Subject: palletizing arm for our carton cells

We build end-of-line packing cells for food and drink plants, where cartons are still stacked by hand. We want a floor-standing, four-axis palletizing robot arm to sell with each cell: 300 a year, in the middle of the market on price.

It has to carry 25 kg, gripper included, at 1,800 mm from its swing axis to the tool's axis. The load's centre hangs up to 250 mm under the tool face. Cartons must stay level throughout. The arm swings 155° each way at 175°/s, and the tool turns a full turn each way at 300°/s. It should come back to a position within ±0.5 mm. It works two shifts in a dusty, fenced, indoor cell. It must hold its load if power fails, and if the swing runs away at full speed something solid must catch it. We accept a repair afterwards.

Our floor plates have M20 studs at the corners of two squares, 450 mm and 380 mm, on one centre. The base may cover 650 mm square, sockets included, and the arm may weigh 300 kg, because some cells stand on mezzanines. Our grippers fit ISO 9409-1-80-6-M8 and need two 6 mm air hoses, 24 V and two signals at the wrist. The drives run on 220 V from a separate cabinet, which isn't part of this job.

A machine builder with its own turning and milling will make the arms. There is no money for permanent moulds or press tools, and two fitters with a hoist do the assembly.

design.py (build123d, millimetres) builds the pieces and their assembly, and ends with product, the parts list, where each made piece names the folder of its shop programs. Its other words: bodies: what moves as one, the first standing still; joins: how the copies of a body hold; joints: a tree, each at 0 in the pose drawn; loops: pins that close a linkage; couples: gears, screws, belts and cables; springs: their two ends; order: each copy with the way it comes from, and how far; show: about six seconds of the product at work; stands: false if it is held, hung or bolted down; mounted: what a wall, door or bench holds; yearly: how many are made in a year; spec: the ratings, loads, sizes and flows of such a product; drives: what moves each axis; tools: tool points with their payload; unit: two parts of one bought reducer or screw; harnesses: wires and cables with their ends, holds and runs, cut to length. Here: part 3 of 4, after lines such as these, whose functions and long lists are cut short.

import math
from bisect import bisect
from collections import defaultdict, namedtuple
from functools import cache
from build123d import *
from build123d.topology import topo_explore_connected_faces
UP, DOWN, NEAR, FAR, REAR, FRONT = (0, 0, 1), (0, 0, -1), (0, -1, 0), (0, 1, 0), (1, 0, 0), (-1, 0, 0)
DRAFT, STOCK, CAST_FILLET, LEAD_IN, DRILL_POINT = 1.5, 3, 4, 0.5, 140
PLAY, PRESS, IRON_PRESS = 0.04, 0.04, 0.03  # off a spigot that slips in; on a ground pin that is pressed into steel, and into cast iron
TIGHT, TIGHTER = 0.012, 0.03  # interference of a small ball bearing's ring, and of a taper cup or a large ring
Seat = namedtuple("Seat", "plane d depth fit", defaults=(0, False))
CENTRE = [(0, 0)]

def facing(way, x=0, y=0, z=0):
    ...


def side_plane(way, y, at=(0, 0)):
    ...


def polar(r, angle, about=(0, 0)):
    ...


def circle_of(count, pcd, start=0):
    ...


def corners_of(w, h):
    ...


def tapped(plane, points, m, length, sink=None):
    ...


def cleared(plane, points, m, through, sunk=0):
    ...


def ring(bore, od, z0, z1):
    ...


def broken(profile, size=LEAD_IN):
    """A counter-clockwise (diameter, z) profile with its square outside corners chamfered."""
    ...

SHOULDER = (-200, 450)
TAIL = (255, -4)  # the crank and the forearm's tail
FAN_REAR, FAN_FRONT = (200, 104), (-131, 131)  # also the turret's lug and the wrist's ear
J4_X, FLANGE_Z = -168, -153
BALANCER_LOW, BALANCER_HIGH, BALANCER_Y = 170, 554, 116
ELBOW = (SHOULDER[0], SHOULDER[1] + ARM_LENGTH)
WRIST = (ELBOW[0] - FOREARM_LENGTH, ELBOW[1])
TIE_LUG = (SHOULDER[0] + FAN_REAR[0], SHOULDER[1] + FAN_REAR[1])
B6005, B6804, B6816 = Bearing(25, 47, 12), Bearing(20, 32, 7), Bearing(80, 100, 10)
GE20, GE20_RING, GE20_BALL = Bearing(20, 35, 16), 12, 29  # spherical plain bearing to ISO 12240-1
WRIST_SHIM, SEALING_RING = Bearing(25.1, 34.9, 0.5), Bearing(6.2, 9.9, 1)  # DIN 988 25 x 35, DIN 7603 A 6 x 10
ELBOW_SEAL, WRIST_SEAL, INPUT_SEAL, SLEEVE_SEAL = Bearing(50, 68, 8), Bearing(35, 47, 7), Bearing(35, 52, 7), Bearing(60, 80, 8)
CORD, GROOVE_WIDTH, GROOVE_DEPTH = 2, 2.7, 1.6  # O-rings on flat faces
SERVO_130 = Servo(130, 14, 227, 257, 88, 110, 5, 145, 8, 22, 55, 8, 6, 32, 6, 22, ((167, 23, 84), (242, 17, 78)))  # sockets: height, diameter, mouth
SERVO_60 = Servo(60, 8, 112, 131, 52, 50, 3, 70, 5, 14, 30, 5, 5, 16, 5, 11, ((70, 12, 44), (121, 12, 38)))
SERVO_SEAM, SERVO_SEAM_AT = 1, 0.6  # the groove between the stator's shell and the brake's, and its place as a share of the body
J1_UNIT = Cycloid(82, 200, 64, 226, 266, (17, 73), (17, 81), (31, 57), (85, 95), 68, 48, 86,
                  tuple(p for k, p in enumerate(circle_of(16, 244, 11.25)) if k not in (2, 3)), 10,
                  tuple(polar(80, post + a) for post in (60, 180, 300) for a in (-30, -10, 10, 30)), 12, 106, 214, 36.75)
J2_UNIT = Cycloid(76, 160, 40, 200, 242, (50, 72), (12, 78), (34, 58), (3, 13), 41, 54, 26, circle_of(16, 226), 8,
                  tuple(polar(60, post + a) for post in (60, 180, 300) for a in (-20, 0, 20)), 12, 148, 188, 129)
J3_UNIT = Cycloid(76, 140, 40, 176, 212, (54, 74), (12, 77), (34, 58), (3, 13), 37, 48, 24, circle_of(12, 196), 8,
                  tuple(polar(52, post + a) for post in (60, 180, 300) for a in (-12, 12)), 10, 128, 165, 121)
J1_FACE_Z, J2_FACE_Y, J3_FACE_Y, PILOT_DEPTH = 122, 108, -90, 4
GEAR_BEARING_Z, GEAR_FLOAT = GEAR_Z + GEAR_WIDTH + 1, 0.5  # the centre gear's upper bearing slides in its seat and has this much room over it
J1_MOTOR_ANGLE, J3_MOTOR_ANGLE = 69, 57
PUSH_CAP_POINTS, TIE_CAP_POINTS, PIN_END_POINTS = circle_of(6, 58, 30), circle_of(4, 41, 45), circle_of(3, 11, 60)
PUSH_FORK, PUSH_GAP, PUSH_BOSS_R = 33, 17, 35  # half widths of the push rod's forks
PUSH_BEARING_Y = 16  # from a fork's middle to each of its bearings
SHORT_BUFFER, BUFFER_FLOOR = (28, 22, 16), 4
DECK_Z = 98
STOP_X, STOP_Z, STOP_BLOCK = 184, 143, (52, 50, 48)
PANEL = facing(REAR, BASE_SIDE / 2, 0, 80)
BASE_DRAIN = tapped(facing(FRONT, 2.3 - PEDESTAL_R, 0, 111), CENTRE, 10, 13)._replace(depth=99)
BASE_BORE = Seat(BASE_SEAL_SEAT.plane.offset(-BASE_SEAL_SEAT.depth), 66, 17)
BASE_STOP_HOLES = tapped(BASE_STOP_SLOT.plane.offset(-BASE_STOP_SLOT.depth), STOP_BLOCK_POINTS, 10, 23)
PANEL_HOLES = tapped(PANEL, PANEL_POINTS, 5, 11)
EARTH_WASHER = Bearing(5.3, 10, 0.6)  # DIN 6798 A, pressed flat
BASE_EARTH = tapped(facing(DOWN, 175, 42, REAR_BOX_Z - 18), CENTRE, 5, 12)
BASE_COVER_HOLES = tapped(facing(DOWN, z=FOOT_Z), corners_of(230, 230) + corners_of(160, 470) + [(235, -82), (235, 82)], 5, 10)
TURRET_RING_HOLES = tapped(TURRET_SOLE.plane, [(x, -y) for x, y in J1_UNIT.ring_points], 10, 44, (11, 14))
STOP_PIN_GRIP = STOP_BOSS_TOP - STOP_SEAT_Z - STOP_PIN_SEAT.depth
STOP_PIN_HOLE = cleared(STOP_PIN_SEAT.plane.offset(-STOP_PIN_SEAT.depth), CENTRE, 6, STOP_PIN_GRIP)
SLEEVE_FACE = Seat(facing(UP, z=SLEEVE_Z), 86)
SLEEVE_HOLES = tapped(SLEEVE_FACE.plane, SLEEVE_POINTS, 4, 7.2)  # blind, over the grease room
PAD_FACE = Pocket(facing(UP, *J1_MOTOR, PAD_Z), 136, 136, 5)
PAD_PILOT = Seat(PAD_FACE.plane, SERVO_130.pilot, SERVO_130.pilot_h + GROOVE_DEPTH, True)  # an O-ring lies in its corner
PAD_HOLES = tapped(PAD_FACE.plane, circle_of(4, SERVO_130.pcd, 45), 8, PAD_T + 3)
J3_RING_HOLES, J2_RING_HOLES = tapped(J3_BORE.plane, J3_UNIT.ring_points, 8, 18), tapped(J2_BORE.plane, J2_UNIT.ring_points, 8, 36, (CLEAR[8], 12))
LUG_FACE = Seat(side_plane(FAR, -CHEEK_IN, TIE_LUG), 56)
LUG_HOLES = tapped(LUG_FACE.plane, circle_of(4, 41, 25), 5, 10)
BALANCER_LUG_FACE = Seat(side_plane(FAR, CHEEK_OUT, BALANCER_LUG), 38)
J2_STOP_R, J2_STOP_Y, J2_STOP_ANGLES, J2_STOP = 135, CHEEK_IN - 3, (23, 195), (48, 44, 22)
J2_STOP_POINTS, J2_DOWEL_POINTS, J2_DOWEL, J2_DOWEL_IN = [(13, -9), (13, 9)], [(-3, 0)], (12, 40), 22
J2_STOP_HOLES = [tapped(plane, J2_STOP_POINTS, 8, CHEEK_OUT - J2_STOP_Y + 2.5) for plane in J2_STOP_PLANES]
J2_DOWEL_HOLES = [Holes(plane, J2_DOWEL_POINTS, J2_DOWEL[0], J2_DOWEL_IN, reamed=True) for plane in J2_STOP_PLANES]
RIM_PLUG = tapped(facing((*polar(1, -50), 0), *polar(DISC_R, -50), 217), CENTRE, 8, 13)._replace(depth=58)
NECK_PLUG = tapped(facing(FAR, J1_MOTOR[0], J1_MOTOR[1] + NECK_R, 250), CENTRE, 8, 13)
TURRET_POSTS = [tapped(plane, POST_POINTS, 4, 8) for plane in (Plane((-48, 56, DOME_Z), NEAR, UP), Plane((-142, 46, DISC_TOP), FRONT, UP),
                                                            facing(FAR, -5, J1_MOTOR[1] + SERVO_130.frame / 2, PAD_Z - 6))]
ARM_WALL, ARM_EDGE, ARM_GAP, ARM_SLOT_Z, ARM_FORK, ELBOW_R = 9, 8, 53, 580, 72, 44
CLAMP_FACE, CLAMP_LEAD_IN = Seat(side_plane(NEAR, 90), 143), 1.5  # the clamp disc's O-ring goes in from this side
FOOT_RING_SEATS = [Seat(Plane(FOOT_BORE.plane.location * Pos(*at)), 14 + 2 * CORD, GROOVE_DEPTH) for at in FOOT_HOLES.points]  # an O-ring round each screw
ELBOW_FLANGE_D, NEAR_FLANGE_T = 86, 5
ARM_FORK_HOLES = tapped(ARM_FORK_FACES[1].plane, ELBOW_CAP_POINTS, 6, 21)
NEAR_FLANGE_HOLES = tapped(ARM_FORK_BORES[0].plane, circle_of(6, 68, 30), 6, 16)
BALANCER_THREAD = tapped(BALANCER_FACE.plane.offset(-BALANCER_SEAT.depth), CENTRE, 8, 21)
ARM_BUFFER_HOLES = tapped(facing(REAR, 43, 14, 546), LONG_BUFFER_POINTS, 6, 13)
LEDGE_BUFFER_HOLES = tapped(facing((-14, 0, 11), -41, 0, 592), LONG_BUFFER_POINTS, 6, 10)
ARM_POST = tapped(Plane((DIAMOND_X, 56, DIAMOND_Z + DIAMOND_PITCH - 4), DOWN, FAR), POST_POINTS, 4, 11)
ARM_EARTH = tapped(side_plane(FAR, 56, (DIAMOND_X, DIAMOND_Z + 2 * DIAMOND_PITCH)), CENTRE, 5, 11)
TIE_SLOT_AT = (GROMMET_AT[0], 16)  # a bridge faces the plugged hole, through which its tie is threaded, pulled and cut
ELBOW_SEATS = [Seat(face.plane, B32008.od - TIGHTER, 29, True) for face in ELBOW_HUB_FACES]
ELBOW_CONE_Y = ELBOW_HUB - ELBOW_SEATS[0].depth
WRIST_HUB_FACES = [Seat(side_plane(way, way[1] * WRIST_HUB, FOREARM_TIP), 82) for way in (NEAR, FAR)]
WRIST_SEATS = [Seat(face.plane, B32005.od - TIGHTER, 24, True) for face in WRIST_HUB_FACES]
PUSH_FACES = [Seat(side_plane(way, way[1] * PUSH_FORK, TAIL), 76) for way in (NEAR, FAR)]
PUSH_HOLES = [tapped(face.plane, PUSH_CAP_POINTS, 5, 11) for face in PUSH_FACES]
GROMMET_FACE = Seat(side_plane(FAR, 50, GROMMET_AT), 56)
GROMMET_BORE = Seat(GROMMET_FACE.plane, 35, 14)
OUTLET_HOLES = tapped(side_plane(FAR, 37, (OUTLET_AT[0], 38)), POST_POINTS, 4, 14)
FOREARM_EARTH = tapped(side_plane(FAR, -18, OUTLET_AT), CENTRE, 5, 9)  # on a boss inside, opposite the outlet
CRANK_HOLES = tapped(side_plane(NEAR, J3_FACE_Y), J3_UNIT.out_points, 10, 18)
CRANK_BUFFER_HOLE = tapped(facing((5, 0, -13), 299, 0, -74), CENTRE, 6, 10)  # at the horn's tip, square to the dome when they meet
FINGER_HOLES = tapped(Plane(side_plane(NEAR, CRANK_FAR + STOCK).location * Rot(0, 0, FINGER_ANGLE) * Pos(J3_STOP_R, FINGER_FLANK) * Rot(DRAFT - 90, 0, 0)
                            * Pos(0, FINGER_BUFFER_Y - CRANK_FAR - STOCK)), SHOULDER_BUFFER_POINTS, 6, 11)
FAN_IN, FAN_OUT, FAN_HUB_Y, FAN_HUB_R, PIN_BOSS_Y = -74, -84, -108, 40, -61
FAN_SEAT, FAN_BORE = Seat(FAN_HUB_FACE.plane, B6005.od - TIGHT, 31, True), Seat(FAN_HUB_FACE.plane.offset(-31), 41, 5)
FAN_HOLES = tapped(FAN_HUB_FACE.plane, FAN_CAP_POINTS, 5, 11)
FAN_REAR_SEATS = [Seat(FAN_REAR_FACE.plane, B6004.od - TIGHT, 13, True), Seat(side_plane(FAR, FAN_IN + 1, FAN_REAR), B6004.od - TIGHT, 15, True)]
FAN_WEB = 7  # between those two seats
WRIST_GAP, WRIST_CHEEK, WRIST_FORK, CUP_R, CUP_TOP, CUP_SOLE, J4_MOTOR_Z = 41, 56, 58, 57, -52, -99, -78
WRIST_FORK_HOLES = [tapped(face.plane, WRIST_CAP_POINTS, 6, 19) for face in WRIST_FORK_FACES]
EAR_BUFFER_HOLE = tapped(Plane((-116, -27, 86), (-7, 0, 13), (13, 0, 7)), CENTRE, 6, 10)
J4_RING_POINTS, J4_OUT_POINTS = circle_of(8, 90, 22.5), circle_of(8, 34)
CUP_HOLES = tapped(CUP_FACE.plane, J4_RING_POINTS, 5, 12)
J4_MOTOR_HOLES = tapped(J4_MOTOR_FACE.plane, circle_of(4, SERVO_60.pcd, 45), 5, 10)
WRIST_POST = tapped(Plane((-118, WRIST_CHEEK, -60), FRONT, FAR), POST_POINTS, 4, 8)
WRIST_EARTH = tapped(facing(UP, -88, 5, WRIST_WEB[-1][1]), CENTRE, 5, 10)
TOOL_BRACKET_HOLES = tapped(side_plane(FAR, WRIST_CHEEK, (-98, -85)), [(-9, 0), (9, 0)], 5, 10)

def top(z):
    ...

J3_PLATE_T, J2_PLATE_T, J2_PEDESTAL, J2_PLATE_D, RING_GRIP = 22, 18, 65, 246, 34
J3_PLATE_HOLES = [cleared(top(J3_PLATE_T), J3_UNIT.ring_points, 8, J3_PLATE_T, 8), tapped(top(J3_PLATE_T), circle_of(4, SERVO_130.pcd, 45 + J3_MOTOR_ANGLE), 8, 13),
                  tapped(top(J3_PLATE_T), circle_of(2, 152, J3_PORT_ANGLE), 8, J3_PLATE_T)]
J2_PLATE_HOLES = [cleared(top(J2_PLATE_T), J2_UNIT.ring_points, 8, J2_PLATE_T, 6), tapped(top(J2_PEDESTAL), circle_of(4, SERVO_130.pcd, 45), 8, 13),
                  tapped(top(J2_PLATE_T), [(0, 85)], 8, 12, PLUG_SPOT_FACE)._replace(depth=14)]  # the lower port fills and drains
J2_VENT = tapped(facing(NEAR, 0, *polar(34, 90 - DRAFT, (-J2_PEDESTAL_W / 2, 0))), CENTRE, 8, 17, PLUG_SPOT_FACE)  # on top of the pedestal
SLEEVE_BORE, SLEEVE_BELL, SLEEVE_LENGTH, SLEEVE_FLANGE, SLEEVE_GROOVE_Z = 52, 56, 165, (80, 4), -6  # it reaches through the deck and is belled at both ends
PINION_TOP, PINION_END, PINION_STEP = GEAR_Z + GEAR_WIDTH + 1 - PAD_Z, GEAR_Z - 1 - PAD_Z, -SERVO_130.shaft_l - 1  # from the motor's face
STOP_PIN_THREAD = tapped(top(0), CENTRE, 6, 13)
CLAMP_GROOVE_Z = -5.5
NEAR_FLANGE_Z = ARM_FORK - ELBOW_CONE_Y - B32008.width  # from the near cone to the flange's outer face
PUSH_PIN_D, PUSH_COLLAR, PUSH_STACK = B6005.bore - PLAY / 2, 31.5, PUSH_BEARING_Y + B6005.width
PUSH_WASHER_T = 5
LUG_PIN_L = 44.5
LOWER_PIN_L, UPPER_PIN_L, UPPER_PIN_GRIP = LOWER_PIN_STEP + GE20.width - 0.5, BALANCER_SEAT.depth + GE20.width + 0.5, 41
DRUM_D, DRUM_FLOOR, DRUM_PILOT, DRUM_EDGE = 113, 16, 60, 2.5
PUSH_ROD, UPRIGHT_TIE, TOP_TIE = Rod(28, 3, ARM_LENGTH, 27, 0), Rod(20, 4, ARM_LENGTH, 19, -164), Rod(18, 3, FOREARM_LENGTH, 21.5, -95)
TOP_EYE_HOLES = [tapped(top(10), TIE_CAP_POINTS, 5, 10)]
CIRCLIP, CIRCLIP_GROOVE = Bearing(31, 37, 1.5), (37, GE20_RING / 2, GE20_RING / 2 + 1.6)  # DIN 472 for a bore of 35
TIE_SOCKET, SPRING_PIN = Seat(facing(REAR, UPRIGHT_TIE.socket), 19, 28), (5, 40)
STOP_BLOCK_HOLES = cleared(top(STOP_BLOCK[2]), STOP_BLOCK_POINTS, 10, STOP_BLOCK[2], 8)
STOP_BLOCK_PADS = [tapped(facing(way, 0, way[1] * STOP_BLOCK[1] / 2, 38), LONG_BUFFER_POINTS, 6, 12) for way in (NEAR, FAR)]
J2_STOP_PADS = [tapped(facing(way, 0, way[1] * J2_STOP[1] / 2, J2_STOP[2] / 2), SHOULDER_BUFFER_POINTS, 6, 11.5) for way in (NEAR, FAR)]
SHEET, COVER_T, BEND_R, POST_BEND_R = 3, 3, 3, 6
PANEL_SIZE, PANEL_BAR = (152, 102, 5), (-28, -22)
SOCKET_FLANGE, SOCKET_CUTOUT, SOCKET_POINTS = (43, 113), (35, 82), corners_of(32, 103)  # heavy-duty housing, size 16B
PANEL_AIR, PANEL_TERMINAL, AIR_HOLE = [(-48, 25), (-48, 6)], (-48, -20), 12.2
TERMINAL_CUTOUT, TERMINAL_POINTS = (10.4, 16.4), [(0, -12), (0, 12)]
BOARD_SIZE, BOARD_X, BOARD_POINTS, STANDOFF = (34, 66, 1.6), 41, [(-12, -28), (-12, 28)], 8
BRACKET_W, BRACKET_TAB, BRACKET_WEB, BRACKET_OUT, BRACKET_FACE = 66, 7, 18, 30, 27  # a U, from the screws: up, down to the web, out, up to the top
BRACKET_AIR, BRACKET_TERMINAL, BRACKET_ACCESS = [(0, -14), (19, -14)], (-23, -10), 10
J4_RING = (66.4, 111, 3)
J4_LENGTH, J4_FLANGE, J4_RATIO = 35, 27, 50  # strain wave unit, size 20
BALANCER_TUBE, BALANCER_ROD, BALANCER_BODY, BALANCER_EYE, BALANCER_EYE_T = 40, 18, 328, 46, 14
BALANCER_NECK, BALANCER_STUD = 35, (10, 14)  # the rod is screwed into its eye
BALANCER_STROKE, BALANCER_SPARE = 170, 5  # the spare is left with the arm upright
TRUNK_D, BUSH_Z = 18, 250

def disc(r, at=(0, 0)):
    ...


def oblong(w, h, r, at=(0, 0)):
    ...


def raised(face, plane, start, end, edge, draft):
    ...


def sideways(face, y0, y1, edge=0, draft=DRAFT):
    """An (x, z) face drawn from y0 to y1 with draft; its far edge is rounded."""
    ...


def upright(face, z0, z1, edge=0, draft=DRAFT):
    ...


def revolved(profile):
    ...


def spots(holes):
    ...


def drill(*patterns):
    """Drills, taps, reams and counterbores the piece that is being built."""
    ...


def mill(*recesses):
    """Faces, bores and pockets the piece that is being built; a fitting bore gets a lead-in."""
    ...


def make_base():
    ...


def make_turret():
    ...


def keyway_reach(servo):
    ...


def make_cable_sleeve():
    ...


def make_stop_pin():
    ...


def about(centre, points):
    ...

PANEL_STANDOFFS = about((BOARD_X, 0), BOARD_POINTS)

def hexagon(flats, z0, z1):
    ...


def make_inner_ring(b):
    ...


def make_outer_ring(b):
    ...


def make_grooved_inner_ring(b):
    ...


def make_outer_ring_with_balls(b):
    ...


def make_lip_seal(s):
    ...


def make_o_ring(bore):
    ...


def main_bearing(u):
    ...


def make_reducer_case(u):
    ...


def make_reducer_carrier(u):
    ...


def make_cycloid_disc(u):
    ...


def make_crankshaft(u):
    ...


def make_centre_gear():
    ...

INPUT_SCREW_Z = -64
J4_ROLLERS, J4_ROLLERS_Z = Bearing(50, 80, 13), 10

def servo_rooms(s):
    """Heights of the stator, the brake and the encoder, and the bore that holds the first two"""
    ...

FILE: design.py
@cache
def make_servo_case(s):
    stator, brake, encoder, bore = servo_rooms(s)
    with BuildPart() as case:
        with BuildSketch():
            RectangleRounded(s.frame, s.frame, s.notch / 4)
        extrude(amount=s.flange)
        with BuildSketch(Plane.XY.offset(s.flange)) as shell:
            Rectangle(s.frame, s.frame)
            with Locations(*corners_of(s.frame, s.frame)):
                RectangleRounded(2 * s.notch, 2 * s.notch, s.notch / 2, mode=Mode.SUBTRACT)
        extrude(amount=s.body - s.flange)
        with BuildSketch(top(round(SERVO_SEAM_AT * s.body))):
            Circle(s.frame)
            add(offset(shell.sketch_local, -SERVO_SEAM, mode=Mode.PRIVATE), mode=Mode.SUBTRACT)
        extrude(amount=SERVO_SEAM, mode=Mode.SUBTRACT)
        add(revolved([(0, s.body), (s.cap_d, s.body), (s.cap_d, s.cap - 3), (0.75 * s.cap_d, s.cap), (0, s.cap)]))
        add(revolved(broken(ring(0, s.pilot - PLAY, -s.pilot_h, 1))))
        for z, d, mouth in s.sockets:
            add(raised(oblong(1.3 * d, 1.3 * d, 2), facing(REAR, z=z), 10, mouth - 0.6 * d, 0, 0))
            add(facing(REAR, mouth, 0, z).location * revolved([(0, -d), (d, -d), (d, 0), (d - 2, 0), (d - 2, -0.4 * d), (d - 5, -0.4 * d), (d - 5, -1), (0, -1)]))
        for d, z0, z1 in ((s.shaft + 8.1, -s.pilot_h, s.body), (bore, stator[0], brake[1]), (0.7 * s.cap_d, *encoder)):
            add(revolved(ring(0, d, z0, z1)), mode=Mode.SUBTRACT)
        drill(cleared(top(s.flange), circle_of(4, s.pcd, 45), s.screw, s.flange))
    return case.part


def plug_outlet(d):
    return 1.3 * d, 0, d / 2


@cache
def make_motor_plug(d):
    reach, _, height = plug_outlet(d)
    with BuildPart() as elbow:
        add(revolved(broken([(d, -d / 2), (d + 4, -d / 2), (d + 4, 1), (d, 1), (d, d), (0, d), (0, 0), (d, 0)])))
        add(facing(REAR, z=height).location * revolved(broken([(0, 0), (0.7 * d, 0), (0.7 * d, 0.8 * d), (0.8 * d, 0.8 * d), (0.8 * d, reach), (0, reach)])))
    return elbow.part


@cache
def make_servo_stator(s):
    stator, _, _, bore = servo_rooms(s)
    with BuildPart() as core:
        add(revolved(ring(s.frame / 2 + 1, bore, *stator)))
        with Locations((0, 0, stator[0])):
            with PolarLocations(s.frame / 4, 12):
                Box(s.frame / 6, s.frame / 40, 2 * s.body, mode=Mode.SUBTRACT)
    return core.part


@cache
def make_servo_brake(s):
    _, brake, _, bore = servo_rooms(s)
    return revolved(ring(s.shaft + 8.4, bore, *brake))


@cache
def make_servo_encoder(s):
    return revolved(ring(9.4, 0.7 * s.cap_d, *servo_rooms(s)[2]))


@cache
def make_key(s):
    with BuildPart() as key:
        with BuildSketch(facing(REAR, keyway_reach(s) - 0.3, 0, 3 + s.key_l / 2 - s.shaft_l)):
            SlotOverall(s.key_l, s.key, rotation=90)
        extrude(amount=-s.key)
    return key.part


@cache
def make_servo_rotor(s):
    (z0, z1), journal = servo_rooms(s)[0], s.shaft + 8
    with BuildPart() as rotor:
        add(revolved([(0, -s.shaft_l), (s.shaft - 1, -s.shaft_l), (s.shaft, 0.5 - s.shaft_l), (s.shaft, -s.collar), (journal, -s.collar), (journal, z0 + 0.1), (s.frame / 2, z0 + 0.1), (s.frame / 2, z1),
                      (journal, z1), (journal, s.body - 0.1), (9, s.body - 0.1), (9, s.cap - 7), (0, s.cap - 7)]))
        add(make_key(s), mode=Mode.SUBTRACT)
        drill(tapped(facing(DOWN, z=-s.shaft_l), CENTRE, s.end_screw, 14))
    return rotor.part


# The balancer has no seal to wear: its piston squeezes two nested springs of opposite hand, greased, in a tube lined with acetal. They give 180 N and 3.8 N more a mm.
# Their shot-peened valve-spring wire works from 220 to 860 MPa over J2's whole range, and they are 8 short of solid at the rod's stop
PISTON_AT, PISTON_T, BALANCER_BORE, BALANCER_GUIDE, BALANCER_COLLAR = 36, 6, 35, 14, 19.8
Coil = namedtuple("Coil", "wire outer active_coils free_length")
OUTER_COIL, INNER_COIL = Coil(3.6, 34.2, 25.5, 320), Coil(2.8, 26, 33, 320)
COIL_FITTED = BALANCER_BODY - BALANCER_GUIDE - PISTON_AT - PISTON_T
COIL_SEAT = facing(UP, SHOULDER[0], BALANCER_Y, SHOULDER[1] + BALANCER_HIGH - BALANCER_BODY + BALANCER_GUIDE)


def balancer_eye(neck, reach):
    """An eye for a spherical bearing, on a neck of that width which reaches so far along z."""
    add(sideways(disc(BALANCER_EYE / 2), -BALANCER_EYE_T / 2, BALANCER_EYE_T / 2, draft=0))
    add(sideways(oblong(neck, abs(reach), 0, (0, reach / 2)), -BALANCER_EYE_T / 2, BALANCER_EYE_T / 2, draft=0))
    mill(Seat(side_plane(FAR, BALANCER_EYE_T / 2), GE20.od - TIGHT, BALANCER_EYE_T + 1, True))


@cache
def make_balancer_tube():
    start, head = BALANCER_SPARE - PISTON_AT, -28
    end = BALANCER_GUIDE - BALANCER_BODY
    with BuildPart() as cylinder:
        add(revolved(broken([(BALANCER_ROD + 0.1, -BALANCER_BODY), (BALANCER_TUBE, -BALANCER_BODY), (BALANCER_TUBE, head), (0, head),
                             (0, start), (BALANCER_BORE, start), (BALANCER_BORE, end), (BALANCER_ROD + 0.1, end)], 0.3)))
        balancer_eye(BALANCER_EYE, head)
    return cylinder.part


@cache
def make_balancer_rod():
    piston, (stud, length) = BALANCER_HIGH - BALANCER_LOW - PISTON_AT, BALANCER_STUD
    stop = piston - PISTON_T - COIL_FITTED + BALANCER_STROKE - BALANCER_SPARE
    with BuildPart() as rod:
        add(revolved([(0, BALANCER_NECK - length), (stud, BALANCER_NECK - length), (stud, BALANCER_NECK), (BALANCER_ROD, BALANCER_NECK), (BALANCER_ROD, stop), (BALANCER_COLLAR, stop),
                      (BALANCER_COLLAR, piston - PISTON_T), (BALANCER_BORE - 0.1, piston - PISTON_T), (BALANCER_BORE - 0.1, piston), (0, piston)]))
        with Locations(*[(side * BALANCER_ROD / 2, 0, BALANCER_NECK + 7) for side in (-1, 1)]):
            Box(3, BALANCER_ROD, 10, mode=Mode.SUBTRACT)  # spanner flats
    return rod.part


@cache
def make_balancer_spring(coil):
    return revolved(ring(coil.outer - 2 * coil.wire, coil.outer, 0, COIL_FITTED))


@cache
def make_balancer_eye():
    with BuildPart() as eye:
        balancer_eye(22, BALANCER_NECK)
        add(revolved(ring(0, BALANCER_STUD[0], BALANCER_NECK - BALANCER_STUD[1] - 2, BALANCER_NECK)), mode=Mode.SUBTRACT)
    return eye.part


@cache
def make_main_socket():
    with BuildPart() as socket:
        add(upright(oblong(*SOCKET_FLANGE, 4), 0, 4, draft=0))
        add(upright(oblong(40, 94, 4), 4, 21, draft=0))
        add(upright(oblong(22, SOCKET_FLANGE[1], 3), 4, 21, draft=0))
        add(upright(oblong(SOCKET_CUTOUT[0] - 1, 60, 2), 0, -8, draft=0))
        add(upright(oblong(34, 78, 2), 21, 5, draft=0), mode=Mode.SUBTRACT)
        with BuildSketch(top(5)):
            with Locations(*[(0, 14.6 * k) for k in (-1.5, -0.5, 0.5)]):  # the power modules
                with Locations((0, -2.5)), GridLocations(10, 1, 3, 1):
                    Circle(2)
                with Locations((0, 4)), GridLocations(7, 1, 4, 1):
                    Circle(0.8)
            with Locations((0, 14.6 * 1.5)), GridLocations(3, 3, 9, 4):  # the signal module
                Circle(0.5)
        extrude(amount=12)
        drill(cleared(top(4), SOCKET_POINTS, 4, 4))
    return socket.part


@cache
def make_terminal():
    with BuildPart() as terminal:
        add(upright(oblong(10, 31, 2), 0, 3, draft=0))
        add(upright(oblong(10, 16, 0), -8, 14, draft=0))
        with Locations((0, 0, 14)):
            with GridLocations(1, 3.81, 1, 4):
                Box(4, 2.8, 10, mode=Mode.SUBTRACT)
        drill(cleared(top(3), TERMINAL_POINTS, 3, 3))
    return terminal.part


@cache
def make_air_union():
    with BuildPart() as union:
        add(revolved(ring(0, 12, -12, 13)))
        hexagon(14, 0, 6)
        add(revolved(ring(0, 4, -12, 13)), mode=Mode.SUBTRACT)
    return union.part


@cache
def make_air_elbow():
    with BuildPart() as elbow:
        add(revolved(ring(0, 12, -12, 20)))
        hexagon(14, 0, 5)
        add(facing(FAR, z=13).location * revolved(ring(0, 11, 0, 16)))
        add([revolved(ring(0, 4, -12, 16)), facing(FAR, z=13).location * revolved(ring(0, 3.8, 0, 16))], mode=Mode.SUBTRACT)
    return elbow.part


@cache
def make_air_nut():
    with BuildPart() as nut:
        hexagon(15, 0, 2.5)
        Hole(6)
    return nut.part


@cache
def make_earth_lock_washer():
    """Its teeth bite through the paint under the earth wire's ring."""
    with BuildPart() as washer:
        with BuildSketch():
            Circle(EARTH_WASHER.od / 2)
            Circle(EARTH_WASHER.bore / 2, mode=Mode.SUBTRACT)
            with PolarLocations(EARTH_WASHER.od / 2, 11):
                Rectangle(2.4, 0.5, mode=Mode.SUBTRACT)
        extrude(amount=EARTH_WASHER.width)
    return washer.part


@cache
def make_standoff():
    with BuildPart() as standoff:
        hexagon(5.5, 0, STANDOFF)
        add(revolved(ring(0, 3, -3, 0)))
        add(revolved(ring(0, 3, 2, STANDOFF)), mode=Mode.SUBTRACT)
    return standoff.part


@cache
def make_circlip():
    with BuildPart() as clip:
        with BuildSketch():
            Circle(CIRCLIP.od / 2)
            Circle(CIRCLIP.bore / 2, mode=Mode.SUBTRACT)
            with Locations(polar(15.8, -25), polar(15.8, 25)):
                Circle(2.4)
                Circle(1.25, mode=Mode.SUBTRACT)
            Polygon((0, 0), polar(25, -18), polar(25, 18), align=None, mode=Mode.SUBTRACT)
        extrude(amount=CIRCLIP.width)
    return clip.part


@cache
def make_cable_bush():
    return revolved(broken(ring(TRUNK_D, SLEEVE_BORE + 0.4, -8, 8), 2))


@cache
def make_blind_grommet():
    return revolved([(30, -6), (GROMMET_BORE.d + 0.4, -6), (GROMMET_BORE.d + 0.4, 0), (42, 0), (40, 3), (30, 3), (30, -3), (0, -3), (0, -4.5), (30, -4.5)])


# ======== Where every copy stands, what it moves with, and the order in which it goes in

PLACES, BODIES, JOINS, ORDER, PLUGS = defaultdict(list), defaultdict(list), [], [], {}
BENCHES = [ORDER]


def copy_of(piece, body, place):
    PLACES[piece].append(place.location if isinstance(place, Plane) else place)
    BODIES[body].append(name := f"{piece}-{len(PLACES[piece])}")
    return name


def step(copies, way=None, travel=60):
    """way: the direction that the copies come from, or a list of moves from their place outward."""
    how = {} if way is None else {"path": way} if isinstance(way, list) else {"from": [round(v, 6) for v in way], "travel": travel}
    BENCHES[-1].append({"put": list(copies), **how})


def fit(piece, body, place, way=None, travel=60):
    step([name := copy_of(piece, body, place)], way, travel)
    return name


def begin():
    BENCHES.append([])


def finish(group, way, travel=100):
    ORDER.append({"group": group, "steps": BENCHES.pop()})
    step(["@" + group], way, travel)


def screws(holes, length, body, grip, travel=0):
    """Socket screws in tapped holes, with their heads grip above them."""
    step([copy_of(f"Screw M{holes.d}x{length}", body, at * Pos(0, 0, grip)) for at in spots(holes)], holes.plane.z_dir, max(travel, length + 2))


def pivot(at):
    return Pos(at[0], 0, at[1])


def on(place, feature):
    """A piece's feature where the piece stands."""
    return feature._replace(plane=Plane((place.location if isinstance(place, Plane) else place) * feature.plane.location))


def turn(plane, angle):
    return Plane(plane.location * Rot(0, 0, angle))


def flip(plane):
    return Plane(plane.origin, plane.x_dir, -plane.z_dir)


def rings(name, plane, outer, inner):
    return [copy_of(f"{name} outer ring", outer, plane), copy_of(f"{name} inner ring", inner, plane)]


def bearing(name, floor, outer, inner, housing, travel=50):
    """A bearing pressed down on the floor of its seat."""
    step(pair := rings("Bearing " + name, floor, outer, inner), floor.z_dir, travel)
    JOINS.append([pair[0], housing, "press"])
    return pair[1]


def pressed(piece, body, plane, into, way=None, travel=40):
    JOINS.append([name := fit(piece, body, plane, way or plane.z_dir, travel), into, "press"])
    return name


def covered(piece, body, holes, length, grip, travel=40):
    """A piece laid on tapped holes and screwed down."""
    fit(piece, body, holes.plane, holes.plane.z_dir, travel)
    screws(holes, length, body, grip)


def spherical(centre, outer, inner, eye):
    step(pair := rings("Spherical bearing", centre, outer, inner), centre.z_dir, 30)
    JOINS.append([pair[0], eye, "press"])


def plug(hole, body, piece="Grease plug"):
    for at in spots(hole):
        fit(piece, body, at * Pos(0, 0, -hole.sink[1] if hole.sink else 0), hole.plane.z_dir, 15)


def buffer(piece, body, holes):
    covered(piece, body, holes, 12, BUFFER_FLOOR)


def earth(body, hole, leaves):
    """A link's own earth screw; leaves: the way its wire goes."""
    covered("Earth lock washer", body, hole, 8, EARTH_WASHER.width, 90)
    PLUGS[f"{body} earth"] = {"on": f"Earth lock washer-{len(PLACES['Earth lock washer'])}", "by": "ring M5", "at": tuple(hole.plane.offset(EARTH_WASHER.width).origin),
                              "out": leaves, "row": tuple(hole.plane.z_dir)}


def reducer(axis, u, face, case, carrier, more=()):
    """Begins a group with the reducer and its two O-rings."""
    middle, name = face.offset(sum(u.discs) / 2), f"{axis} reducer"
    begin()
    step([copy_of(f"{name} case", case, face), copy_of(f"{name} carrier", carrier, face), *more,
          *[c for z in (u.discs[0] - main_bearing(u).width, u.discs[1]) for c in rings(f"{name} bearing", face.offset(z), case, carrier)],
          *[copy_of(f"{name} cycloid disc", carrier, plane.offset(0.5)) for plane in (middle, flip(middle))],
          *[copy_of(f"{name} crankshaft", carrier, face.location * Pos(*at)) for at in circle_of(3, 2 * u.crank_r)]])
    fit(f"O-ring {u.o_ring}", carrier, face.offset(GROOVE_DEPTH / 2), -face.z_dir, 10)
    fit(f"O-ring {u.case_o_ring}", case, face.offset(u.case_ends[1] - GROOVE_DEPTH / 2), face.z_dir, 70)


def servo(s, face, body, rotor, shaft):
    """Begins a group with the motor and its key; shaft is the face turned as the rotor stands."""
    name = f"Servo {s.frame}"
    begin()
    step([*[copy_of(f"{name} {part}", body, face) for part in ("case", "stator", "brake", "encoder")], copy_of(f"{name} rotor", rotor, shaft)])
    fit(f"Key {s.key}", rotor, shaft, shaft.x_dir, 15)


def end_screw(s, shaft, z, length, rotor):
    screws(tapped(flip(shaft.offset(z)), CENTRE, s.end_screw, 0), length, rotor, 0)


def rod(group, size, start, angle, eyes):
    """Begins a group with a tube and its two eyes, which are joined in a jig."""
    begin()
    along = Vector(*polar(1, angle)).rotate(Axis.X, 90)
    tube_copy = fit(f"{group.capitalize()} tube", group, Plane(Vector(start[0], size.y, start[1]) + along * size.socket, FAR, along))
    planes = []
    for (piece, way, join), at, side in zip(eyes, (start, polar(size.centres, angle, start)), (1, -1)):
        planes.append(Plane((at[0], size.y, at[1]), along * side, way))
        JOINS.append([fit(piece, group, planes[-1], along * -side, 40), tube_copy, join])
    return planes


def pin_end(plane, body, washer="End washer", screw=12, grip=4):
    fit(washer, body, plane, plane.z_dir, 25)
    screws(tapped(plane, PIN_END_POINTS, 5, 0), screw, body, grip)


def fork_bearings(at, body):
    """The push rod's bearings, pressed into a fork on the bench with a stepped drift."""
    for face in PUSH_FACES:
        bearing("6005", on(at, face).plane.offset(PUSH_BEARING_Y - PUSH_FORK), body, "push rod", f"{body.capitalize()}-1")


AT_SHOULDER, AT_ELBOW, AT_WRIST = pivot(SHOULDER), pivot(ELBOW), pivot(WRIST)
J1_FACE, J2_FACE, J3_FACE = top(J1_FACE_Z), side_plane(FAR, J2_FACE_Y, SHOULDER), side_plane(NEAR, J3_FACE_Y, SHOULDER)
J2_PLATE_AT, J3_PLATE_AT = J2_FACE.offset(J2_UNIT.flange[1]), J3_FACE.offset(J3_UNIT.flange[1])
TOOL_FACE = facing(UP, WRIST[0] + J4_X, 0, WRIST[1] + FLANGE_Z)
J4_FACE = TOOL_FACE.offset(DRUM_FLOOR)
MOTOR_FACES = {"J1": turn(PAD_FACE.plane, 90), "J2": J2_PLATE_AT.offset(J2_PEDESTAL), "J3": turn(J3_PLATE_AT.offset(J3_PLATE_T), J3_MOTOR_ANGLE), "J4": TOOL_FACE.offset(J4_MOTOR_Z - FLANGE_Z)}
BRACKET_AT = on(AT_WRIST, TOOL_BRACKET_HOLES).plane

def build_j1():
    fit("Base", "base", Location())
    pressed("Sleeve seal", "base", BASE_BORE.plane, "Base-1")
    plug(BASE_DRAIN, "base", "Drain plug")
    earth("base", BASE_EARTH, REAR)
    begin()
    fit("Turret", "turret", Location())
    pressed("Lower balancer pin", "turret", flip(BALANCER_LUG_FACE.plane), "Turret-1", FAR, 60)
    for hole in J2_DOWEL_HOLES:
        pressed("Stop dowel", "turret", Plane(spots(hole)[0]).offset(-J2_DOWEL_IN), "Turret-1")
    ORDER.append({"group": "turret with its pins", "steps": BENCHES.pop()})
    gear = turn(J1_FACE, J1_MOTOR_ANGLE)
    seats = (J1_UNIT.length - B6816.width, GEAR_BEARING_Z - J1_FACE_Z)
    centre = [copy_of("J1 reducer centre gear", "centre gear", gear), *[c for z, body in zip(seats, ("base", "turret")) for c in rings("J1 centre bearing", gear.offset(z), body, "centre gear")]]
    reducer("J1", J1_UNIT, J1_FACE, "turret", "base", centre)
    step(["@turret with its pins"], UP, 100)
    screws(TURRET_RING_HOLES, 90, "turret", J1_UNIT.flange[1] - J1_UNIT.flange[0])
    fit("Stop pin", "turret", flip(STOP_PIN_HOLE.plane), DOWN)
    screws(on(flip(STOP_PIN_HOLE.plane), STOP_PIN_THREAD), 16, "turret", STOP_PIN_GRIP)
    finish("turret with its reducer", UP)
    screws(tapped(flip(J1_FACE), J1_UNIT.out_points, 12, 0), 40, "base", J1_FACE_Z - DECK_Z)
    begin()
    fit("Cable sleeve", "turret", SLEEVE_FACE.plane)
    fit("O-ring 56.4", "turret", SLEEVE_FACE.plane.offset(SLEEVE_GROOVE_Z + GROOVE_WIDTH / 2), DOWN, SLEEVE_LENGTH)
    finish("cable sleeve", UP, SLEEVE_LENGTH + 10)
    screws(SLEEVE_HOLES, 10, "turret", SLEEVE_FLANGE[1])
    for post in TURRET_POSTS:
        covered("Cable post", "turret", post, 8, SHEET, 10)
    covered("J1 stop block", "base", BASE_STOP_HOLES, 60, STOP_BLOCK[2] - STOP_BLOCK_HOLES.sink[1], 100)
    for pad in STOP_BLOCK_PADS:
        buffer("Long buffer", "base", on(BASE_STOP_HOLES.plane, pad))
    for holes, pad in zip(J2_STOP_HOLES, J2_STOP_PADS[::-1]):
        covered("J2 stop block", "turret", holes, 50, J2_STOP[2])
        buffer("Shoulder buffer", "turret", on(holes.plane, pad))
    plug(RIM_PLUG, "turret")
    plug(NECK_PLUG, "turret")


def build_balancer():
    """It is hung with its rod screwed out of the eye by BALANCER_SPARE, so that both pins go in free with the arm upright.

    Screwing the rod home by its flats then draws it out against the springs; screwing it back unloads it for a change.
    """
    low, high = (AT_SHOULDER * Pos(0, BALANCER_Y, z) for z in (BALANCER_LOW, BALANCER_HIGH))
    begin()
    step([copy_of("Balancer tube", "balancer tube", high), copy_of("Balancer rod", "balancer rod", low),
          copy_of("Balancer outer spring", "balancer tube", COIL_SEAT), copy_of("Balancer inner spring", "balancer tube", COIL_SEAT)])
    fit("Balancer eye", "balancer rod", low, DOWN, 20)
    spherical(facing(FAR, *high.position), "balancer tube", "lower arm", "Balancer tube-1")
    spherical(facing(FAR, *low.position), "balancer rod", "turret", "Balancer eye-1")
    finish("balancer", NEAR, 40)
    pin_end(facing(NEAR, *low.position).offset(GE20.width / 2), "turret")


def build_shoulder():
    begin()
    fit("Lower arm", "lower arm", AT_SHOULDER)
    post = ARM_POST._replace(plane=flip(on(AT_SHOULDER, ARM_POST).plane.offset(-ARM_WALL)))
    fit("Cable post", "lower arm", post.plane, [[0, -3, 0], [0, 0, 200], [18, 0, 0], [0, 0, 300]])
    screws(post, 8, "lower arm", SHEET)
    earth("lower arm", ARM_EARTH._replace(plane=flip(on(AT_SHOULDER, ARM_EARTH).plane.offset(-ARM_WALL))), DOWN)
    step([copy_of("O-ring 14", "lower arm", on(AT_SHOULDER, seat).plane.offset(-GROOVE_DEPTH / 2)) for seat in FOOT_RING_SEATS], FAR, 15)
    for holes in (ARM_BUFFER_HOLES, LEDGE_BUFFER_HOLES):
        buffer("Long buffer", "lower arm", on(AT_SHOULDER, holes))
    finish("lower arm with its fittings", [[0, -28, 0], [0, 0, 700]])
    reducer("J2", J2_UNIT, J2_FACE, "turret", "lower arm")
    finish("J2 reducer", FAR)
    clamp = on(AT_SHOULDER, CLAMP_FACE).plane
    begin()
    fit("Clamp disc", "lower arm", clamp)
    fit("O-ring 82.4", "lower arm", clamp.offset(CLAMP_GROOVE_Z + GROOVE_WIDTH / 2), FAR, 10)
    finish("clamp disc", NEAR, 300)
    screws(tapped(clamp, J2_UNIT.out_points, 12, 0), 40, "lower arm", 6)
    covered("Upper balancer pin", "lower arm", on(AT_SHOULDER, BALANCER_THREAD), 60, UPPER_PIN_GRIP, 60)
    begin()
    fit("Crank", "crank", AT_SHOULDER)
    fork_bearings(AT_SHOULDER, "crank")
    buffer("Short buffer", "crank", on(AT_SHOULDER, CRANK_BUFFER_HOLE))
    buffer("Shoulder buffer", "crank", on(AT_SHOULDER, FINGER_HOLES))
    finish("crank with its bearing", [[0, 0, 300], [0, -300, 0]])
    reducer("J3", J3_UNIT, J3_FACE, "turret", "crank")
    finish("J3 reducer", NEAR)
    screws(on(AT_SHOULDER, CRANK_HOLES), 80, "crank", J3_UNIT.length - 11)
    for axis, plate, ring_holes, length, holes in (("J2", J2_PLATE_AT, J2_RING_HOLES, 65, J2_PLATE_HOLES), ("J3", J3_PLATE_AT, J3_RING_HOLES, 50, J3_PLATE_HOLES)):
        name = fit(f"{axis} motor plate", "turret", plate, plate.z_dir)
        screws(ring_holes, length, "turret", RING_GRIP)
        pressed("Input seal", "turret", flip(MOTOR_FACES[axis].offset(-9)), name, plate.z_dir)
        plug(on(plate, holes[2]), "turret")
    plug(on(J2_PLATE_AT, J2_VENT), "turret")


def build_elbow():
    begin()
    fit("Forearm", "forearm", AT_ELBOW)
    fit("Elbow spacer", "lower arm", side_plane(NEAR, ELBOW_CONE_Y, ELBOW), NEAR, 80)
    for seats, size, seal, other in ((ELBOW_SEATS, "32008", "Elbow seal", "lower arm"), (WRIST_SEATS, "32005", "Wrist seal", "wrist")):
        for seat in (on(AT_ELBOW, s) for s in seats):
            bearing(size, seat.plane.offset(-seat.depth), "forearm", other, "Forearm-1")
            pressed(seal, "forearm", flip(seat.plane.offset(-LEAD_IN)), "Forearm-1", seat.plane.z_dir)
    fork_bearings(AT_ELBOW, "forearm")
    earth("forearm", on(AT_ELBOW, FOREARM_EARTH), REAR)
    covered("Cable post", "forearm", on(AT_ELBOW, OUTLET_HOLES), 8, SHEET)
    finish("forearm with its bearings", UP, 150)
    covered("Elbow shaft", "lower arm", on(AT_SHOULDER, ARM_FORK_HOLES), 20, 8, 200)
    fit("Elbow sleeve", "lower arm", side_plane(NEAR, NEAR_FLANGE_Z - ARM_FORK, ELBOW), NEAR, 80)
    step([copy_of("Countersunk screw M6x16", "lower arm", at * Pos(0, 0, NEAR_FLANGE_T)) for at in spots(on(AT_SHOULDER, NEAR_FLANGE_HOLES))], NEAR, 18)
    fit("Fan", "fan", AT_ELBOW, NEAR, 80)
    floor = on(AT_ELBOW, FAN_BORE).plane
    for k in (0, 1):
        bearing("6005", floor.offset(k * B6005.width), "fan", "lower arm", "Fan-1")
    fit("Lock nut", "lower arm", floor.offset(2 * B6005.width), NEAR)
    covered("Fan cap", "fan", on(AT_ELBOW, FAN_HOLES), 12, 3)
    eyes = rod("push rod", PUSH_ROD, about(SHOULDER, [TAIL])[0], 90, [("Push rod eye", NEAR, "weld")] * 2)
    finish("push rod", REAR, 150)
    for eye, body, at in zip(eyes, ("crank", "forearm"), (AT_SHOULDER, AT_ELBOW)):
        fit("Push pin", "push rod", eye, NEAR, 80)
        fit("Push washer", "push rod", flip(eye).offset(PUSH_STACK), FAR, 20)
        fit("Countersunk screw M8x20", "push rod", flip(eye).offset(PUSH_STACK + PUSH_WASHER_T), FAR, 22)
        for holes in PUSH_HOLES:
            covered("Push cap", body, on(at, holes), 12, 4)


def build_wrist():
    begin()
    fit("Wrist", "wrist", AT_WRIST)
    fit("Wrist ring", "wrist", J4_FACE.offset(J4_LENGTH), DOWN)
    step([copy_of("J4 reducer case", "wrist", J4_FACE), copy_of("J4 reducer flexspline", "flange", J4_FACE), *rings("J4 reducer bearing", J4_FACE.offset(J4_ROLLERS_Z), "wrist", "flange")], DOWN)
    screws(on(AT_WRIST, CUP_HOLES), 40, "wrist", J4_FLANGE + J4_RING[2])
    fit("Output drum", "flange", TOOL_FACE, DOWN)
    screws(tapped(flip(J4_FACE), J4_OUT_POINTS, 5, 0), 12, "flange", 5)
    earth("wrist", on(AT_WRIST, WRIST_EARTH), FAR)
    covered("Cable post", "wrist", on(AT_WRIST, WRIST_POST), 8, SHEET)
    finish("wrist with its reducer", FRONT, 120)
    step([copy_of("Wrist guard ring", "wrist", on(AT_ELBOW, face).plane.offset(0.3)) for face in WRIST_HUB_FACES], UP, 130)
    fit("Wrist shaft", "wrist", side_plane(NEAR, 0, WRIST), NEAR, 130)
    for holes in WRIST_FORK_HOLES:
        fit("Wrist shim", "wrist", on(AT_WRIST, holes).plane.offset(-29), holes.plane.z_dir, 40)  # chosen at assembly: it sets the preload
        covered("Wrist cap", "wrist", on(AT_WRIST, holes), 16, 4)
    begin()
    fit("Tool bracket", "wrist", BRACKET_AT)
    for at in BRACKET_AIR:
        face = Plane(BRACKET_AT.location * Pos(*at, BRACKET_OUT))
        fit("Air elbow", "wrist", flip(face.offset(-SHEET)), NEAR, 30)
        fit("Air nut", "wrist", face, FAR, 20)
    covered("Terminal", "wrist", tapped(Plane(BRACKET_AT.location * Pos(*BRACKET_TERMINAL, BRACKET_OUT)), TERMINAL_POINTS, 3, 0), 6, 3)
    finish("tool bracket", FAR, 40)
    screws(on(AT_WRIST, TOOL_BRACKET_HOLES), 10, "wrist", SHEET)


def build_levelling():
    covered("Lug pin", "turret", LUG_HOLES, 12, 4, 60)
    outer, inner = (on(AT_ELBOW, s).plane.offset(-s.depth) for s in FAN_REAR_SEATS)
    bearing("6004", outer, "fan", "upright tie", "Fan-1")
    low, high = rod("upright tie", UPRIGHT_TIE, TIE_LUG, 90, [("Lower tie eye", NEAR, "weld"), ("Upper tie eye", FAR, "press")])
    pressed("Spring pin", "upright tie", Plane(high.origin, FAR, REAR).offset(SPRING_PIN[1] / 2), "Upper tie eye-1", travel=50)
    spherical(low, "upright tie", "turret", "Lower tie eye-1")
    JOINS.append([fit("Circlip", "upright tie", low.offset(CIRCLIP_GROOVE[1]), NEAR, 20), "Lower tie eye-1", "snap"])
    finish("upright tie", NEAR)
    pin_end(flip(LUG_FACE.plane.offset(-LUG_PIN_L - 0.5)), "turret", "Black end washer", 16, 7)
    fit("Long spacer", "upright tie", inner.offset(-FAN_WEB), FAR, 25)
    bearing("6004", inner, "fan", "upright tie", "Fan-1", 20)
    pin_end(high.offset(88), "upright tie")
    eyes = rod("top tie", TOP_TIE, about(ELBOW, [FAN_FRONT])[0], 180, [("Top tie eye", NEAR, "weld")] * 2)
    for n, eye in enumerate(eyes, 1):
        for k in (0, 1):
            bearing("6804", eye.offset((k - 1) * B6804.width), "top tie", ("fan", "wrist")[n - 1], f"Top tie eye-{n}")
        fit("Short spacer", ("fan", "wrist")[n - 1], eye.offset(-11), FAR, 10)
    finish("top tie", NEAR, 40)
    for eye, body in zip(eyes, ("fan", "wrist")):
        fit("Tie pin", body, flip(eye.offset(B6804.width)), NEAR)
        pin_end(flip(eye.offset(TOP_TIE.y - PIN_BOSS_Y)), body)
        covered("Tie cap", "top tie", on(eye, TOP_EYE_HOLES[0]), 12, 4)
    buffer("Short buffer", "wrist", on(AT_WRIST, EAR_BUFFER_HOLE))


def build_motors():
    s, face = SERVO_130, MOTOR_FACES["J1"]
    shaft = turn(PAD_FACE.plane, J1_MOTOR_ANGLE)
    fit(f"O-ring {s.pilot - 2 * CORD}", "turret", face.offset(GROOVE_DEPTH / 2 - PAD_PILOT.depth), UP, 15)
    servo(s, face, "turret", "J1 rotor", shaft)
    fit("J1 pinion", "J1 rotor", shaft, DOWN)
    fit("Pinion washer", "J1 rotor", flip(shaft.offset(PINION_STEP)), DOWN, 70)
    end_screw(s, shaft, PINION_STEP - 4, 16, "J1 rotor")
    finish("J1 motor", UP, 130)
    screws(PAD_HOLES, 25, "turret", s.flange)
    for axis in ("J2", "J3"):
        face = MOTOR_FACES[axis]
        servo(s, face, "turret", f"{axis} rotor", face)
        fit(f"{axis} reducer input gear", f"{axis} rotor", face, -face.z_dir)
        fit("Sealing ring", f"{axis} rotor", flip(face.offset(INPUT_SCREW_Z)), -face.z_dir, 80)
        end_screw(s, face, INPUT_SCREW_Z - SEALING_RING.width, 20, f"{axis} rotor")
        finish(f"{axis} motor", face.z_dir, 160)
        screws(tapped(face, circle_of(4, s.pcd, 45), s.screw, 0), 25, "turret", s.flange)
    face = MOTOR_FACES["J4"]
    servo(SERVO_60, face, "wrist", "J4 rotor", face)
    fit("J4 reducer wave generator", "J4 rotor", face, DOWN)
    end_screw(SERVO_60, face, -34, 12, "J4 rotor")
    finish("J4 motor", UP, 80)
    screws(on(AT_WRIST, J4_MOTOR_HOLES), 16, "wrist", SERVO_60.flange, SERVO_60.cap)


def build_connector_plate():
    outside = lambda at: Plane(PANEL.location * Pos(*at, PANEL_SIZE[2]))
    inside = lambda at: flip(Plane(PANEL.location * Pos(*at)))
    begin()
    fit("Connector plate", "base", PANEL)
    covered("Main socket", "base", tapped(outside((0, 0)), SOCKET_POINTS, 4, 0), 8, 4)
    covered("Terminal", "base", tapped(outside(PANEL_TERMINAL), TERMINAL_POINTS, 3, 0), 6, 3)
    for at in PANEL_AIR:
        fit("Air union", "base", outside(at), REAR, 30)
        fit("Air nut", "base", inside(at), FRONT, 20)
    fit("Relief bar", "base", inside(PANEL_BAR), FRONT, 20)
    screws(tapped(outside(PANEL_BAR), CENTRE, 6, 0), 12, "base", 0)
    step([copy_of("Standoff", "base", inside(at)) for at in PANEL_STANDOFFS], FRONT, 15)
    covered("Battery board", "base", tapped(inside((BOARD_X, 0)).offset(STANDOFF), BOARD_POINTS, 3, 0), 6, BOARD_SIZE[2])
    finish("connector plate", REAR, 110)
    screws(PANEL_HOLES, 12, "base", PANEL_SIZE[2])


def build_harness():
    """The harness is drawn in from the wrist and the motors toward the base, its crimp contacts first; the split bush is laid round it afterwards."""
    for (axis, face), leaves in zip(MOTOR_FACES.items(), (DOWN, NEAR, FAR, FAR)):
        s, body, number = (SERVO_60, "wrist", 1) if axis == "J4" else (SERVO_130, "turret", axis[1])
        kinds = (("Power plug M12", "M12 power 6"), ("Plug M12", "M12 8")) if axis == "J4" else (("Plug M23", "M23 6"), ("Plug M17", "M17 7"))
        for use, (z, d, mouth), (piece, kind) in zip(("power", "encoder"), s.sockets, kinds):
            plane = Plane(face.from_local_coords((mouth, 0, z)), leaves, face.x_dir)
            PLUGS[f"{axis} {use}"] = {"on": f"Servo {s.frame} case-{number}", "drawn": fit(piece, body, plane, plane.z_dir, 15), "by": kind,
                                      "at": tuple(plane.from_local_coords(plug_outlet(d))), "out": leaves}
    pressed("Cable bush", "turret", top(BUSH_Z), "Cable sleeve-1", travel=70)
    pressed("Blind grommet", "forearm", on(AT_ELBOW, GROMMET_FACE).plane, "Forearm-1")
    covered("Base cover", "base", BASE_COVER_HOLES, 12, COVER_T, 10)


for build in (build_j1, build_balancer, build_shoulder, build_elbow, build_wrist, build_levelling, build_motors, build_connector_plate, build_harness):
    build()


# ======== Wiring
# The cabinet is left out. It holds the controller, four servo drives with overload trips, the brake relays and the stop button's contactor, which cuts the drives and drops the brakes.
# Rail             source                         current                   reaches, from the main socket
# 3 x 220 V        drives 1 to 3, 2 kW            7.5 A, 22 A for seconds   J1, J2, J3 windings: 40 A contacts, 1.5 mm2 cores to an M23 plug of 28 A
# 3 x 220 V        drive 4, 400 W                 2.8 A, 8 A for seconds    J4 winding: 10 A contacts, 0.5 mm2 cores to an M12 power plug of 8 A
# 24 V             one brake relay an axis        0.8 A, J4 0.3 A           brakes: 10 A contacts, two cores to the motor's plug
# 5 V and RS-485   each drive's encoder port      0.15 A                    encoders: the signal module, two screened twisted pairs each to an M17 or M12 plug
# 3.6 V            the battery board in the base  50 uA an encoder          a third screened pair to each encoder
# Earth            the cabinet's earth bar        none                      base, both arms and wrist by screws of their own; each motor by its plug, and with it the turret
# 24 V and air     the user's, at the base        2 A, 6 bar                gripper: two cores, a screened pair and two hoses to the tool bracket
# No thick jacket crosses a joint: power runs in fine-stranded single cores, and every signal in a thin screened pair.
# An encoder's three screens are joined in a solder sleeve at each end, and go on as one drain wire to a contact.
POWER_MODULE, SIGNAL_PIN, EARTH_PIN, ENCODER_CORES = 7, 22, 58, 7  # contacts in a power module; the first of the signal module and of the frame's earth bar
EARTHED = ("base", "lower arm", "forearm", "wrist")
M23_CONTACTS = ("U", "V", "PE", "W", "BRAKE+", "BRAKE-")
M12_CONTACTS = ("U", "V", "W", "BRAKE+", "BRAKE-", "PE")  # M-coded to IEC 61076-2-111: contacts 1 to 5, and as the sixth the leading PE contact
CORE = "mm2 PTFE flex 600 V"


def motor_wires(n):
    """J1 to J3 have a power module each; J4 takes the 10 A contacts that these leave."""
    if n == 3:
        contacts, size, pins, amps, brake = M12_CONTACTS, 0.5, (6, 13, 20, 7, 14), 2.8, 0.3
    else:
        contacts, size, pins, amps, brake = M23_CONTACTS, 1.5, [POWER_MODULE * n + k for k in range(1, 6)], 7.5, 0.8
    u, v, w, plus, minus = pins
    cores = [("U", u, size, "red", amps), ("V", v, size, "white", amps), ("W", w, size, "black", amps), ("PE", EARTH_PIN + len(EARTHED) + n, size, "green-yellow", 0),
             ("BRAKE+", plus, 0.5, "brown", brake), ("BRAKE-", minus, 0.5, "blue", brake)]
    return [[f"J{n + 1} {net}", f"main.{at}", f"J{n + 1} power.{contacts.index(net) + 1}", f"{mm2} {CORE} {colour}", load] for net, at, mm2, colour, load in cores]


def earth_wires():
    return [[f"{link.upper()} PE", f"main.{EARTH_PIN + k}", f"{link} earth.1", f"{2.5 if link == 'base' else 0.75} {CORE} green-yellow"] for k, link in enumerate(EARTHED)]


def pair(start, end, cores):
    return {"kind": "2x0.14 screened twisted pair, ETFE robot cable", "d": 2.1, "from": start, "to": end, "cores": cores}


def encoder_cores(n):
    signals = [("+5V", "red", 0.15), ("0V", "black", 0.15), ("SD+", "blue", 0.02), ("SD-", "white", 0.02), ("SCREEN", "grey", 0)]
    return [*[(f"J{n + 1} {net}", f"main.{SIGNAL_PIN + len(signals) * n + k}", colour, amps) for k, (net, colour, amps) in enumerate(signals)],
            ("BAT+", f"battery.{2 * n + 1}", "orange", 0.001), ("BAT-", f"battery.{2 * n + 2}", "brown", 0.001)]


def encoder_pairs(n):
    cores = [[net, str(ENCODER_CORES * n + pin), str(pin), colour, amps] for pin, (net, _, colour, amps) in enumerate(encoder_cores(n), 1)]
    return [pair("encoder jackets", f"J{n + 1} encoder", some) for some in (cores[:2], cores[2:5], cores[5:])]


def encoder_tails(n):
    """The cores go on from the jacket's end to the socket and the battery board."""
    return [[net, f"encoder jackets.{ENCODER_CORES * n + pin}", to, f"0.14 mm2 flex {colour}", amps] for pin, (net, to, colour, amps) in enumerate(encoder_cores(n), 1)]


def tie(to, at, along):
    return {"tie": to, "at": at, "along": along}


def braided(*via):
    return {"via": list(via), "cover": "braid"}


def sleeved(*via):
    return {"via": list(via), "cover": "sleeve"}


def behind_panel(at, depth):
    return tuple(PANEL.from_local_coords((*at, PANEL_SIZE[2] - depth)))


def on_bracket(at, inward, up=0):
    return tuple(BRACKET_AT.from_local_coords((at[0], at[1] - up, BRACKET_OUT - inward)))


HARNESSES = [{
    "name": "Arm", "after": "Plug M12-1",
    "ends": {
        "main": {"on": "Connector plate-1", "drawn": "Main socket-1", "by": "heavy-duty 65", "at": behind_panel((0, 0), 8), "out": FRONT, "row": UP, "amps": 40, "fitted_in_place": True},
        "encoder jackets": {"by": "strip", "at": behind_panel((-6, -3), 53), "along": (10, 2, 1)},
        "battery": {"board": "Battery board-1", "ref": "J1", "fitted_in_place": True},
        "user": {"on": "Terminal-2", "by": "ferrule", "at": behind_panel(PANEL_TERMINAL, 8), "out": FRONT, "row": UP, "pitch": 3.81},
        "tool": {"on": "Terminal-1", "by": "ferrule", "at": on_bracket(BRACKET_TERMINAL, 8), "out": NEAR, "row": UP, "pitch": 3.81},
        **{f"air in {n}": {"on": f"Air union-{n}", "by": "fitting", "at": behind_panel(at, 12), "out": FRONT} for n, at in enumerate(PANEL_AIR, 1)},
        **{f"air out {n}": {"on": f"Air elbow-{n}", "by": "fitting", "at": on_bracket(at, 15, 16), "out": UP} for n, at in enumerate(BRACKET_AIR, 1)},
        **PLUGS,
    },
    "holds": {
        # The trunk is tied to the connector plate itself, which draws out 100 mm on the slack of the J1 loop for a change of cell.
        "base": tie("Relief bar-1", (168, -17, 69), FRONT),
        "bush": {"by": "Cable bush-1", "at": (0, 0, BUSH_Z), "along": UP, "after": "Cable bush-1"},
        "dome": tie("Cable post-1", (-23, 56, 290), (-1, 12, 0)),
        "floor": tie("Cable post-2", (-142, 21, 272), (-1, 0, 1)),
        "pad": tie("Cable post-3", (-21, 205, 308), (0, 2, 3)),
        "cheek": tie("Turret-1", (-48, -121, 330), UP),
        "window": tie("Turret-1", (-41, -132, 487), (1, -5, 7)),
        "J1 fork": {"at": (27, 216, 395), "along": (2, -1, 5)},
        "J2 fork": {"at": (-93, 305, 438), "along": (-1, 3, 1)},
        "J3 fork": {"at": (-132, -255, 530), "along": (-1, -2, 0)},
        "arm": tie("Cable post-4", (-205, 17, 727), UP),
        "bridge": tie("Forearm-1", (ELBOW[0] + TIE_SLOT_AT[0], 0, 1185), FRONT),
        "outlet": tie("Cable post-5", (-871, 60, 1162), (-1, 5, 0)),
        "wrist": tie("Cable post-6", (-1102, 88, 1116), (-3, -1, 0)),
    },
    "runs": [
        ["main", 46, "encoder jackets", 47, "base"], ["battery", 62, "encoder jackets"], ["user", 102, (215, -42, 74), "base"], ["air in 1", 107, "base"], ["air in 2", 101, "base"],
        ["main", 175, (215, 20, 55), (205, 40, 45), (218, 50, 85), "base earth"], ["arm", 78, "lower arm earth"], ["outlet", 118, (-857, 25, 1148), (-838, -5, 1145), "forearm earth"],
        # J1 twists the trunk in the sleeve, where its cores lie greased in a loose braid; the loop in the pedestal glides on the acetal cover.
        # If the 200 mm on the axis take all 155 degrees, that is 775 a metre: the pairs bear 950 and the cores 1640. The stiffer hoses spread it over the whole run: 200 a metre, of 330.
        braided("base", 785, (115, 15, 56), (75, 80, 36), (0, 115, 27), (-82, 82, 27), (-115, 0, 27), (-80, -68, 28), (-22, -50, 42), (0, -5, 90), (0, 0, 150), "bush"),
        sleeved("bush", 82, (-6, 16, 279), "dome", 160, (-20, 150, 280), "pad", 109, "J1 fork"), sleeved("pad", 205, (-45, 240, 400), "J2 fork"),
        sleeved("bush", 176, (-12, -20, 278), (-40, -85, 288), "cheek", 164, (-49, -116, 430), "window", 175, (-85, -200, 520), "J3 fork"),
        sleeved("J1 fork", 73.5, "J1 power"), sleeved("J1 fork", 168, (15, 208, 495), "J1 encoder"),
        sleeved("J2 fork", 80, "J2 power"), sleeved("J2 fork", 175, (-105, 412, 425), "J2 encoder"),
        sleeved("J3 fork", 71, "J3 power"), sleeved("J3 fork", 165, (-125, -353, 518), "J3 encoder"),
        # Through the shoulder's axis, and in a spiral chafe guard round the elbow's hub, with slack left when the elbow is closed
        braided("bush", 176, (-30, 5, 284), (-115, 18, 260), "floor", 476, (-180, 20, 350), (-195, 20, 450), "arm"),
        {"via": ["arm", 746, (-232, 5, 880), (-195, 25, 1020), (-157, 0, 1140), (-200, -8, 1194), (-300, -18, 1200), "bridge"], "cover": "spiral"},
        braided("bridge", 506, (-812, -16, 1158), "outlet"),
        # A long bow beside the wrist's axis
        sleeved("outlet", 285, (-967, 135, 1140), "wrist"),
        sleeved("wrist", 105, (-1127, 62, 1130), "J4 power"), sleeved("wrist", 145, (-1137, 66, 1165), "J4 encoder"), ["wrist", 96, (-1139, 70, 1095), "tool"],
        ["wrist", 120, (-1122, 60, 1120), (-1087, 34, 1105), "wrist earth"],
        ["wrist", 182, (-1133, 80, 1142), (-1110, 74, 1168), "air out 1"], ["wrist", 206, (-1135, 90, 1146), (-1102, 84, 1178), "air out 2"],
    ],
    "wires": [*[wire for n in range(4) for wire in motor_wires(n) + encoder_tails(n)], *earth_wires(),
              ["TOOL 24V", "user.1", "tool.1", f"0.25 {CORE} red", 2], ["TOOL 0V", "user.2", "tool.2", f"0.25 {CORE} black", 2]],
    "cables": [*[cable for n in range(4) for cable in encoder_pairs(n)],
               pair("user", "tool", [["TOOL IN", "3", "3", "grey", 0.1], ["TOOL OUT", "4", "4", "white", 0.5]]),
               *[{"kind": "black PU hose 6x4", "d": 6, "from": f"air in {n}", "to": f"air out {n}"} for n in (1, 2)]],
}]


if __name__ == "__main__":
    assembly = Compound(children=[
        *[place * make_base() for place in PLACES["Base"]],  # Base
        *[place * make_lip_seal(SLEEVE_SEAL) for place in PLACES["Sleeve seal"]],  # Sleeve seal
        *[place * make_earth_lock_washer() for place in PLACES["Earth lock washer"]],  # Earth lock washer
        *[place * make_centre_gear() for place in PLACES["J1 reducer centre gear"]],  # J1 reducer centre gear
        *[place * make_outer_ring_with_balls(B6816) for place in PLACES["J1 centre bearing outer ring"]],  # J1 centre bearing outer ring
        *[place * make_grooved_inner_ring(B6816) for place in PLACES["J1 centre bearing inner ring"]],  # J1 centre bearing inner ring
        *[place * make_reducer_case(J1_UNIT) for place in PLACES["J1 reducer case"]],  # J1 reducer case
        *[place * make_reducer_carrier(J1_UNIT) for place in PLACES["J1 reducer carrier"]],  # J1 reducer carrier
        *[place * make_outer_ring(main_bearing(J1_UNIT)) for place in PLACES["J1 reducer bearing outer ring"]],  # J1 reducer bearing outer ring
        *[place * make_inner_ring(main_bearing(J1_UNIT)) for place in PLACES["J1 reducer bearing inner ring"]],  # J1 reducer bearing inner ring
        *[place * make_cycloid_disc(J1_UNIT) for place in PLACES["J1 reducer cycloid disc"]],  # J1 reducer cycloid disc
        *[place * make_crankshaft(J1_UNIT) for place in PLACES["J1 reducer crankshaft"]],  # J1 reducer crankshaft
        *[place * make_o_ring(106) for place in PLACES["O-ring 106"]],  # O-ring 106
        *[place * make_o_ring(214) for place in PLACES["O-ring 214"]],  # O-ring 214
        *[place * make_turret() for place in PLACES["Turret"]],  # Turret
        *[place * make_stop_pin() for place in PLACES["Stop pin"]],  # Stop pin
        *[place * make_cable_sleeve() for place in PLACES["Cable sleeve"]],  # Cable sleeve
